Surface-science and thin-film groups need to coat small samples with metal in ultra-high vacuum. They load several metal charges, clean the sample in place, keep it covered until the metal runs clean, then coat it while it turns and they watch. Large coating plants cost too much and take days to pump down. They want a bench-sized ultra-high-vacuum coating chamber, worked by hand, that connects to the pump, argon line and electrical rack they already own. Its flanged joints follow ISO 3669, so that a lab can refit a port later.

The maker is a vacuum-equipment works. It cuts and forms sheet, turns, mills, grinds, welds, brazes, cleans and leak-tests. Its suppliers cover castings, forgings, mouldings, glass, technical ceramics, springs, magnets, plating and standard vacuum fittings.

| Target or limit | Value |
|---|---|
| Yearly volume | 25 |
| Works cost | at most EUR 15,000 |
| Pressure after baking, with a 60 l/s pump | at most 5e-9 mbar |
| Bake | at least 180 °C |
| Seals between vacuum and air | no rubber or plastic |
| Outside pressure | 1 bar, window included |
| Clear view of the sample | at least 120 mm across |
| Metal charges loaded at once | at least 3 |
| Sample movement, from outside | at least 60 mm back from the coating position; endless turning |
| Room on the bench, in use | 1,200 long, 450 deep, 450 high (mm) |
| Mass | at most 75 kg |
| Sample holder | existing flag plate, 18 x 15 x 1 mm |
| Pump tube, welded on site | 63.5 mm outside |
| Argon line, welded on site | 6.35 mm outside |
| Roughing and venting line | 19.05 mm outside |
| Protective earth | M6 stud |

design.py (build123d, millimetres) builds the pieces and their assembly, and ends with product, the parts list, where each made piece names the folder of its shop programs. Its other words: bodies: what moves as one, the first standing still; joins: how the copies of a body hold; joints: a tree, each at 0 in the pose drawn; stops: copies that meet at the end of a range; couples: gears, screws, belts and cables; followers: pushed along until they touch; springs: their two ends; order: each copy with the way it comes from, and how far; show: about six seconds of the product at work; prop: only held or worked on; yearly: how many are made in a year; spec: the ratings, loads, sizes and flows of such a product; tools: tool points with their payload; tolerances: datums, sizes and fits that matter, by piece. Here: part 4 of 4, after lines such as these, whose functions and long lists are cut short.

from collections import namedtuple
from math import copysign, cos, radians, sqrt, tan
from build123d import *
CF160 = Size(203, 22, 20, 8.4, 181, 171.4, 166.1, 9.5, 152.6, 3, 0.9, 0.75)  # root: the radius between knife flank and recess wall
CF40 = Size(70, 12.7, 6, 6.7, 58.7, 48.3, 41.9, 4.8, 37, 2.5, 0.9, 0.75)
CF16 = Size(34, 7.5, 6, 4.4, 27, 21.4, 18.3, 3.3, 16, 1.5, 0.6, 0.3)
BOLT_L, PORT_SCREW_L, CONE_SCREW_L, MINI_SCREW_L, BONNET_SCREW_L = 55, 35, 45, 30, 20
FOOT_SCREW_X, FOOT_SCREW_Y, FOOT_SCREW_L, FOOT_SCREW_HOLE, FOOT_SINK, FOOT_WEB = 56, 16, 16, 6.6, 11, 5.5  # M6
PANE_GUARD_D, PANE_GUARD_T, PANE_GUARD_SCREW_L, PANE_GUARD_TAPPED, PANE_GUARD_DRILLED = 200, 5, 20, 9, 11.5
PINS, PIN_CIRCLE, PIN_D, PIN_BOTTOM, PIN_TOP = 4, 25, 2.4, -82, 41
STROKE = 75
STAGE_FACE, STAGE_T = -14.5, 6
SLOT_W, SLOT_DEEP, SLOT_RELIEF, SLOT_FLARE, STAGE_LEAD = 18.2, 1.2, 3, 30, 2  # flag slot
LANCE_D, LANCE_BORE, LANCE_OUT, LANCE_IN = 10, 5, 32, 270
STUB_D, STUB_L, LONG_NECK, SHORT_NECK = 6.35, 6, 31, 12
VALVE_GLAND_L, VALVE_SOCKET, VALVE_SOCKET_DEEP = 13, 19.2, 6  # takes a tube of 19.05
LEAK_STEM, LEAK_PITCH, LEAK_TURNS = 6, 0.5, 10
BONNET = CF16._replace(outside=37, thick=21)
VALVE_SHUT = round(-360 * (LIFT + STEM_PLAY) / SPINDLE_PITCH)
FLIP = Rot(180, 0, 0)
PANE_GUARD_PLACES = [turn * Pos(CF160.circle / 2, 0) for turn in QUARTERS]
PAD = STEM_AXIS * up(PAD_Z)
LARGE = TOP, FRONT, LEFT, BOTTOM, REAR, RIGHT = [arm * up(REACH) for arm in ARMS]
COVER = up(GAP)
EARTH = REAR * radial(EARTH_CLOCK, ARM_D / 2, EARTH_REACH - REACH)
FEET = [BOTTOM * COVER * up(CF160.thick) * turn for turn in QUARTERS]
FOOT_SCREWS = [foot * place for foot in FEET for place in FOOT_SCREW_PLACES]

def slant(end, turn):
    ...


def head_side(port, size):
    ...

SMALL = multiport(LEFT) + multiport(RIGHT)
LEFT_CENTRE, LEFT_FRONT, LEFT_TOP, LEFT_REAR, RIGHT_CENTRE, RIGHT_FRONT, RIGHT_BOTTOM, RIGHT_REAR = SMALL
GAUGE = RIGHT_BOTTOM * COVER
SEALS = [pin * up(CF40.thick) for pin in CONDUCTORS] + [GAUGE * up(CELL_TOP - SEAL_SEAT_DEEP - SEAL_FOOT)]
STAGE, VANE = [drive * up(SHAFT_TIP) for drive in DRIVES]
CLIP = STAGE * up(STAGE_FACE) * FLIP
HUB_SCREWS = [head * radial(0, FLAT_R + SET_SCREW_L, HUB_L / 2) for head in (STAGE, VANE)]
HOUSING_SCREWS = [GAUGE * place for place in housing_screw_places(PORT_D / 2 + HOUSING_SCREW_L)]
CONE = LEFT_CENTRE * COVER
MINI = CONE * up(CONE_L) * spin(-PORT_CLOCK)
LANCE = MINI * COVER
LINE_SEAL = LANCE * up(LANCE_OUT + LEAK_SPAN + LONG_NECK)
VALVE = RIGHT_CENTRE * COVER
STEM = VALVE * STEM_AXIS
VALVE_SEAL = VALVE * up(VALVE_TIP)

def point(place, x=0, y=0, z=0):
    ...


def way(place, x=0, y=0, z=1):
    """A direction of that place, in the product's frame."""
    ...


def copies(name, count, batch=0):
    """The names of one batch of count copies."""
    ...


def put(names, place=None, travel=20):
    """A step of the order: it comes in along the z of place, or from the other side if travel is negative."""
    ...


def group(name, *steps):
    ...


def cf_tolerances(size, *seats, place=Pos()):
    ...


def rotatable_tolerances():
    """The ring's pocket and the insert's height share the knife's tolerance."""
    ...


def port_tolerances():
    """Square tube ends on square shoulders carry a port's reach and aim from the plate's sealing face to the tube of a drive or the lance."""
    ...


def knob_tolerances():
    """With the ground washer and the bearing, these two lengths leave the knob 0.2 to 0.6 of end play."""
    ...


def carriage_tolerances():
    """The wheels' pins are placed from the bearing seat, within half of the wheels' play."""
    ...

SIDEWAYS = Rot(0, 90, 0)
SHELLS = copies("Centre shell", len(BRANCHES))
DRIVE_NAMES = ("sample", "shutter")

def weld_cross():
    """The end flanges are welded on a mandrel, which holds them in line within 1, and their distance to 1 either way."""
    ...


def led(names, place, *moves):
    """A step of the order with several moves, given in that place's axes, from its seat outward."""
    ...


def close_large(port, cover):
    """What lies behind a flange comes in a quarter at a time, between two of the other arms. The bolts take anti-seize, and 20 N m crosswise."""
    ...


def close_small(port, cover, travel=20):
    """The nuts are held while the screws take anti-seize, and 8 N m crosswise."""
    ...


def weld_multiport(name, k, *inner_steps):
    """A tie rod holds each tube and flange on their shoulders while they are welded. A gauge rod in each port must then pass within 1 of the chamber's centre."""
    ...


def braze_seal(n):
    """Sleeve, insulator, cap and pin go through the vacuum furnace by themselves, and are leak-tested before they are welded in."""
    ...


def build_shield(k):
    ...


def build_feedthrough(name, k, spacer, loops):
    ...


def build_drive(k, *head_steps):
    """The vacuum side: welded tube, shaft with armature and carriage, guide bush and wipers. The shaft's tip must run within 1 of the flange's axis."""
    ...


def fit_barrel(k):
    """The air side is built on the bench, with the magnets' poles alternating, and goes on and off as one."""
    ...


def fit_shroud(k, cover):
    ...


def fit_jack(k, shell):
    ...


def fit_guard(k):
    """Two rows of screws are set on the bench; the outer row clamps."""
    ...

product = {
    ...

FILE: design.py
    "tools": [{"on": "Sample stage-1", "at": point(STAGE, z=STAGE_FACE + SLOT_DEEP), "payload_kg": 0.05}],
    "tolerances": {
        **{name: cf_tolerances(CF160) for name in ("Fixed flange", "Blank flange", "Base flange", "Reducer flange", "Viewport flange")},
        "Feedthrough flange": cf_tolerances(CF40),
        **{name: cf_tolerances(CF16) for name in ("Mini flange", "Valve bonnet")},
        "Valve body": cf_tolerances(CF16, place=PAD * FLIP),
        **rotatable_tolerances(), **port_tolerances(), **knob_tolerances(),
        "Carriage": carriage_tolerances(),
    },
    "order": [
        *weld_cross(),
        weld_multiport("left multiport", 0, put("Source tube-1", LEFT_FRONT, -20), led(["Source tube-2"], slant(LEFT, 0), (0, 0, -7), (60, 0, 0))),
        weld_multiport("right multiport", 1),
        *close_large(BOTTOM, "Base flange-1"), put(copies("Foot", len(FEET)), BOTTOM, 20), put(copies("Foot screw", len(FOOT_SCREWS)), BOTTOM, FOOT_SCREW_L + 1),
        *close_large(REAR, "Blank flange-1"),
        *close_large(LEFT, "@left multiport"), *close_large(RIGHT, "@right multiport"), *close_large(FRONT, "Reducer flange-1"),

        group("cone", put("Reducer cone-1"), put("Port flange-9", CONE, -12), put("Mini flange-1", CONE, 8)),
        *close_small(LEFT_CENTRE, "@cone"),
        group("inlet", put("Lance gland-1"), put("Male nut-1", LANCE, -40), put(["Leak valve body-1", "Leak valve knob-1"], LANCE, -10)),
        group("lance", put("Gas lance-1"), put("Lance flange-1", LANCE, 40), put("@inlet", LANCE, 10)),
        put("Gasket CF16-1", MINI, 10), put("@lance", MINI, LANCE_IN + 10),
        *[put(name, MINI, -4) for name in copies("Mini nut", CF16.holes)],
        *[led([name], seat, (0, 0, MINI_SCREW_L + 1), (60, 0, 0)) for name, seat in zip(copies("Mini screw", CF16.holes), head_side(MINI, CF16))],  # 2 N m
        put("Line gasket-1", LANCE, 5), put("Line gland-1", LANCE, 5), put("Female nut-1", LANCE, 35),

        group("valve insert", put("Valve stem-1"), put("Valve bellows-1", STEM, 35), put("Valve bonnet-1", STEM, 30), put("Valve tip-1", STEM, -8)),
        group("valve", put("Valve body-1"), put("Port flange-10", VALVE, -12),  # built and leak-tested on the bench
              put("Gasket CF16-2", STEM, 15), put("@valve insert", STEM, 30), put(copies("Bonnet screw", BONNET.holes), STEM, 30),  # 2 N m
              put("Thrust washer-1", STEM, 20), put(["Thrust bearing lower-1", "Thrust bearing upper-1"], STEM, 20),
              put("Valve knob-1", STEM, 20), put("Stem washer-1", STEM, 8), put("Stem screw-1", STEM, 14)),
        *close_small(RIGHT_CENTRE, "@valve"),
        put("Valve gasket-1", VALVE, 5), put("Valve gland-1", VALVE, 5), put("Valve nut-1", VALVE, 40),

        build_shield(0), *build_feedthrough("front source", 0, "@shield 1", copies("Filament", 2)), *close_small(LEFT_FRONT, "@front source", 160),
        build_shield(1), *build_feedthrough("top source", 1, "@shield 2", copies("Filament", 2, 1)), *close_small(LEFT_TOP, "@top source", 160),
        *build_feedthrough("electrodes", 2, "Pin spacer-3", copies("Electrode", 2)), *close_small(RIGHT_REAR, "@electrodes", 160),

        braze_seal(3 * PINS),
        group("gauge", put("Gauge cell-1"), put("Port flange-11", GAUGE, -12), put(f"@seal {len(SEALS)}", GAUGE, 45), put("Gauge baffle-1", GAUGE, -12)),
        *close_small(RIGHT_BOTTOM, "@gauge"),

        group("stage", put("Sample stage-1"), put("Sample clip-1", CLIP, 5), put(copies("Clip screw", 2), CLIP, 6)),
        *build_drive(1), *close_small(LEFT_REAR, "@shutter drive", 260), *fit_barrel(1), led(["Shutter-1"], VANE, (0, 0, -15), (200, 0, 0)),
        *build_drive(0, put("@stage", STAGE, -15), put("Set screw-1", HUB_SCREWS[0], 8)), *close_small(RIGHT_FRONT, "@sample drive", 265), *fit_barrel(0),
        put("Set screw-2", HUB_SCREWS[1], 8),  # through the top port, with both drives fully in and a gauge of 3 between stage and shutter

        group("gauge head", put("Gauge housing-1"), put("Ring magnet-1", GAUGE, -25), fit_jack(0, "Gauge jack-1")),
        put("@gauge head", GAUGE, 65), *[put(name, place, 15) for name, place in zip(copies("Housing screw", 2), HOUSING_SCREWS)],
        group("jack cover", put("Jack cover-1"), fit_jack(1, "Discharge jack-1"), fit_jack(2, "Discharge jack-2")),
        *fit_shroud(0, "Pin shroud-1"), *fit_shroud(1, "@jack cover"), *fit_guard(0), *fit_guard(1), *fit_guard(2),
        *[put(name, EARTH, 15) for name in (*copies("Earth washer", 2), "Earth lock washer-1", "Earth nut-1")],

        put("Sample plate-1", STAGE * SIDEWAYS, 200),
        group("glazing", put("Window sleeve-1"), put("Window-1", TOP, 25)),
        group("viewport", put("Viewport flange-1"), put("@glazing", TOP, 25)),
        *close_large(TOP, "@viewport"),
        put("Window guard-1", TOP, 20), put(copies("Window guard screw", len(PANE_GUARD_PLACES)), TOP, PANE_GUARD_SCREW_L + 1),
    ],
    "show": [
        {"move": {"valve": VALVE_SHUT, "sample slide": STROKE}, "seconds": 1.2},
        {"move": {"sample slide": 0, "leak valve": 720}, "seconds": 1},
        {"move": {"leak valve": 0}, "seconds": 0.4},
        {"light": True, "seconds": 0.4},  # the filament is outgassed behind the shutter
        {"move": {"shutter slide": STROKE, "shutter turn": 180}, "seconds": 1},
        {"move": {"sample turn": 360}, "seconds": 1.2, "steady": True},
        {"light": False, "seconds": 0.2},
        {"move": {"shutter slide": 0, "shutter turn": 0, "valve": 0}, "seconds": 1.2},
    ],
    "spec": {
        "grams": 65000,
        "size": [None, 392, 407],
        "mbar": 1e-9,  # baked, with a pump of 60 l/s on the front port
        "bake_c": 200,  # with the magnets and all three SHV jacks (165 C) taken off: the two barrels, the gauge head and the jack cover; the window guard is changed for its aluminium twin
        "volts": 500,  # of the discharge; the gauge has a supply of its own
        "watts": 18,  # one filament
        "hot": dict.fromkeys(copies("Filament", 4), 1800),
        "vacuum": [*SHELLS, *copies("Arm tube", 6), *copies("Multiport plate", 2), "Window-1"],
        "wetted": ["Gas lance-1", "Lance gland-1", "Line gland-1", "Line gasket-1", "Leak valve body-1", "Gasket CF16-2",
                   "Valve body-1", "Valve bonnet-1", "Valve bellows-1", "Valve stem-1", "Valve tip-1", "Valve gland-1", "Valve gasket-1"],
        "meets": ["Ar", "N2", "Ar plasma"],
        "mates": [
            *[[flange, "CF160 flange", point(port), way(port)] for flange, port in (("Fixed flange-1", TOP), ("Fixed flange-2", FRONT), ("Flange insert-2", REAR))],
            *[[flange, "CF160 flange", point(port * COVER), way(port, z=-1)] for flange, port in (("Viewport flange-1", TOP), ("Multiport plate-1", LEFT))],
            *[[f"Port flange-{SMALL.index(port) + 1}", "CF40 flange", point(port), way(port)] for port in (LEFT_CENTRE, LEFT_FRONT, RIGHT_CENTRE, RIGHT_BOTTOM)],
            ["Mini flange-1", "CF16 flange", point(MINI), way(MINI)],
            ["Gasket CF160-1", "CF160 gasket"],
            ["Gasket CF40-1", "CF40 gasket"],
            ["Lance gland-1", "face seal 1/4 male", point(LINE_SEAL), way(LINE_SEAL)],
            ["Sample stage-1", "flag slot", point(CLIP, z=-SLOT_DEEP), way(CLIP)],
        ],
        "flows": [
            {"of": "nitrogen", "bar": 1, "in": point(VALVE_SEAL, z=VALVE_GLAND_L - 2), "out": point(VALVE, z=CF40.thick), "bore": 4,
             "open": {"valve": 0}, "shut": {"valve": VALVE_SHUT}},
            {"of": "argon", "bar": 1, "in": point(LINE_SEAL, z=SHORT_NECK + STUB_L - 2), "out": point(LANCE, z=2 - LANCE_IN), "bore": 4,
             "open": {"leak valve": 360 * LEAK_TURNS}, "shut": {"leak valve": 0}},
        ],
        "loads": [{"joint": "valve", "newton_metres": 2}, *[{"joint": f"{name} slide", "newtons": 12} for name in DRIVE_NAMES],
                  *[{"joint": f"{name} turn", "newton_metres": 0.3} for name in DRIVE_NAMES],
                  {"in": "Arm tube-1", "bar": 1}, {"in": "Window-1", "bar": 1}],  # the air presses from outside
    },
}
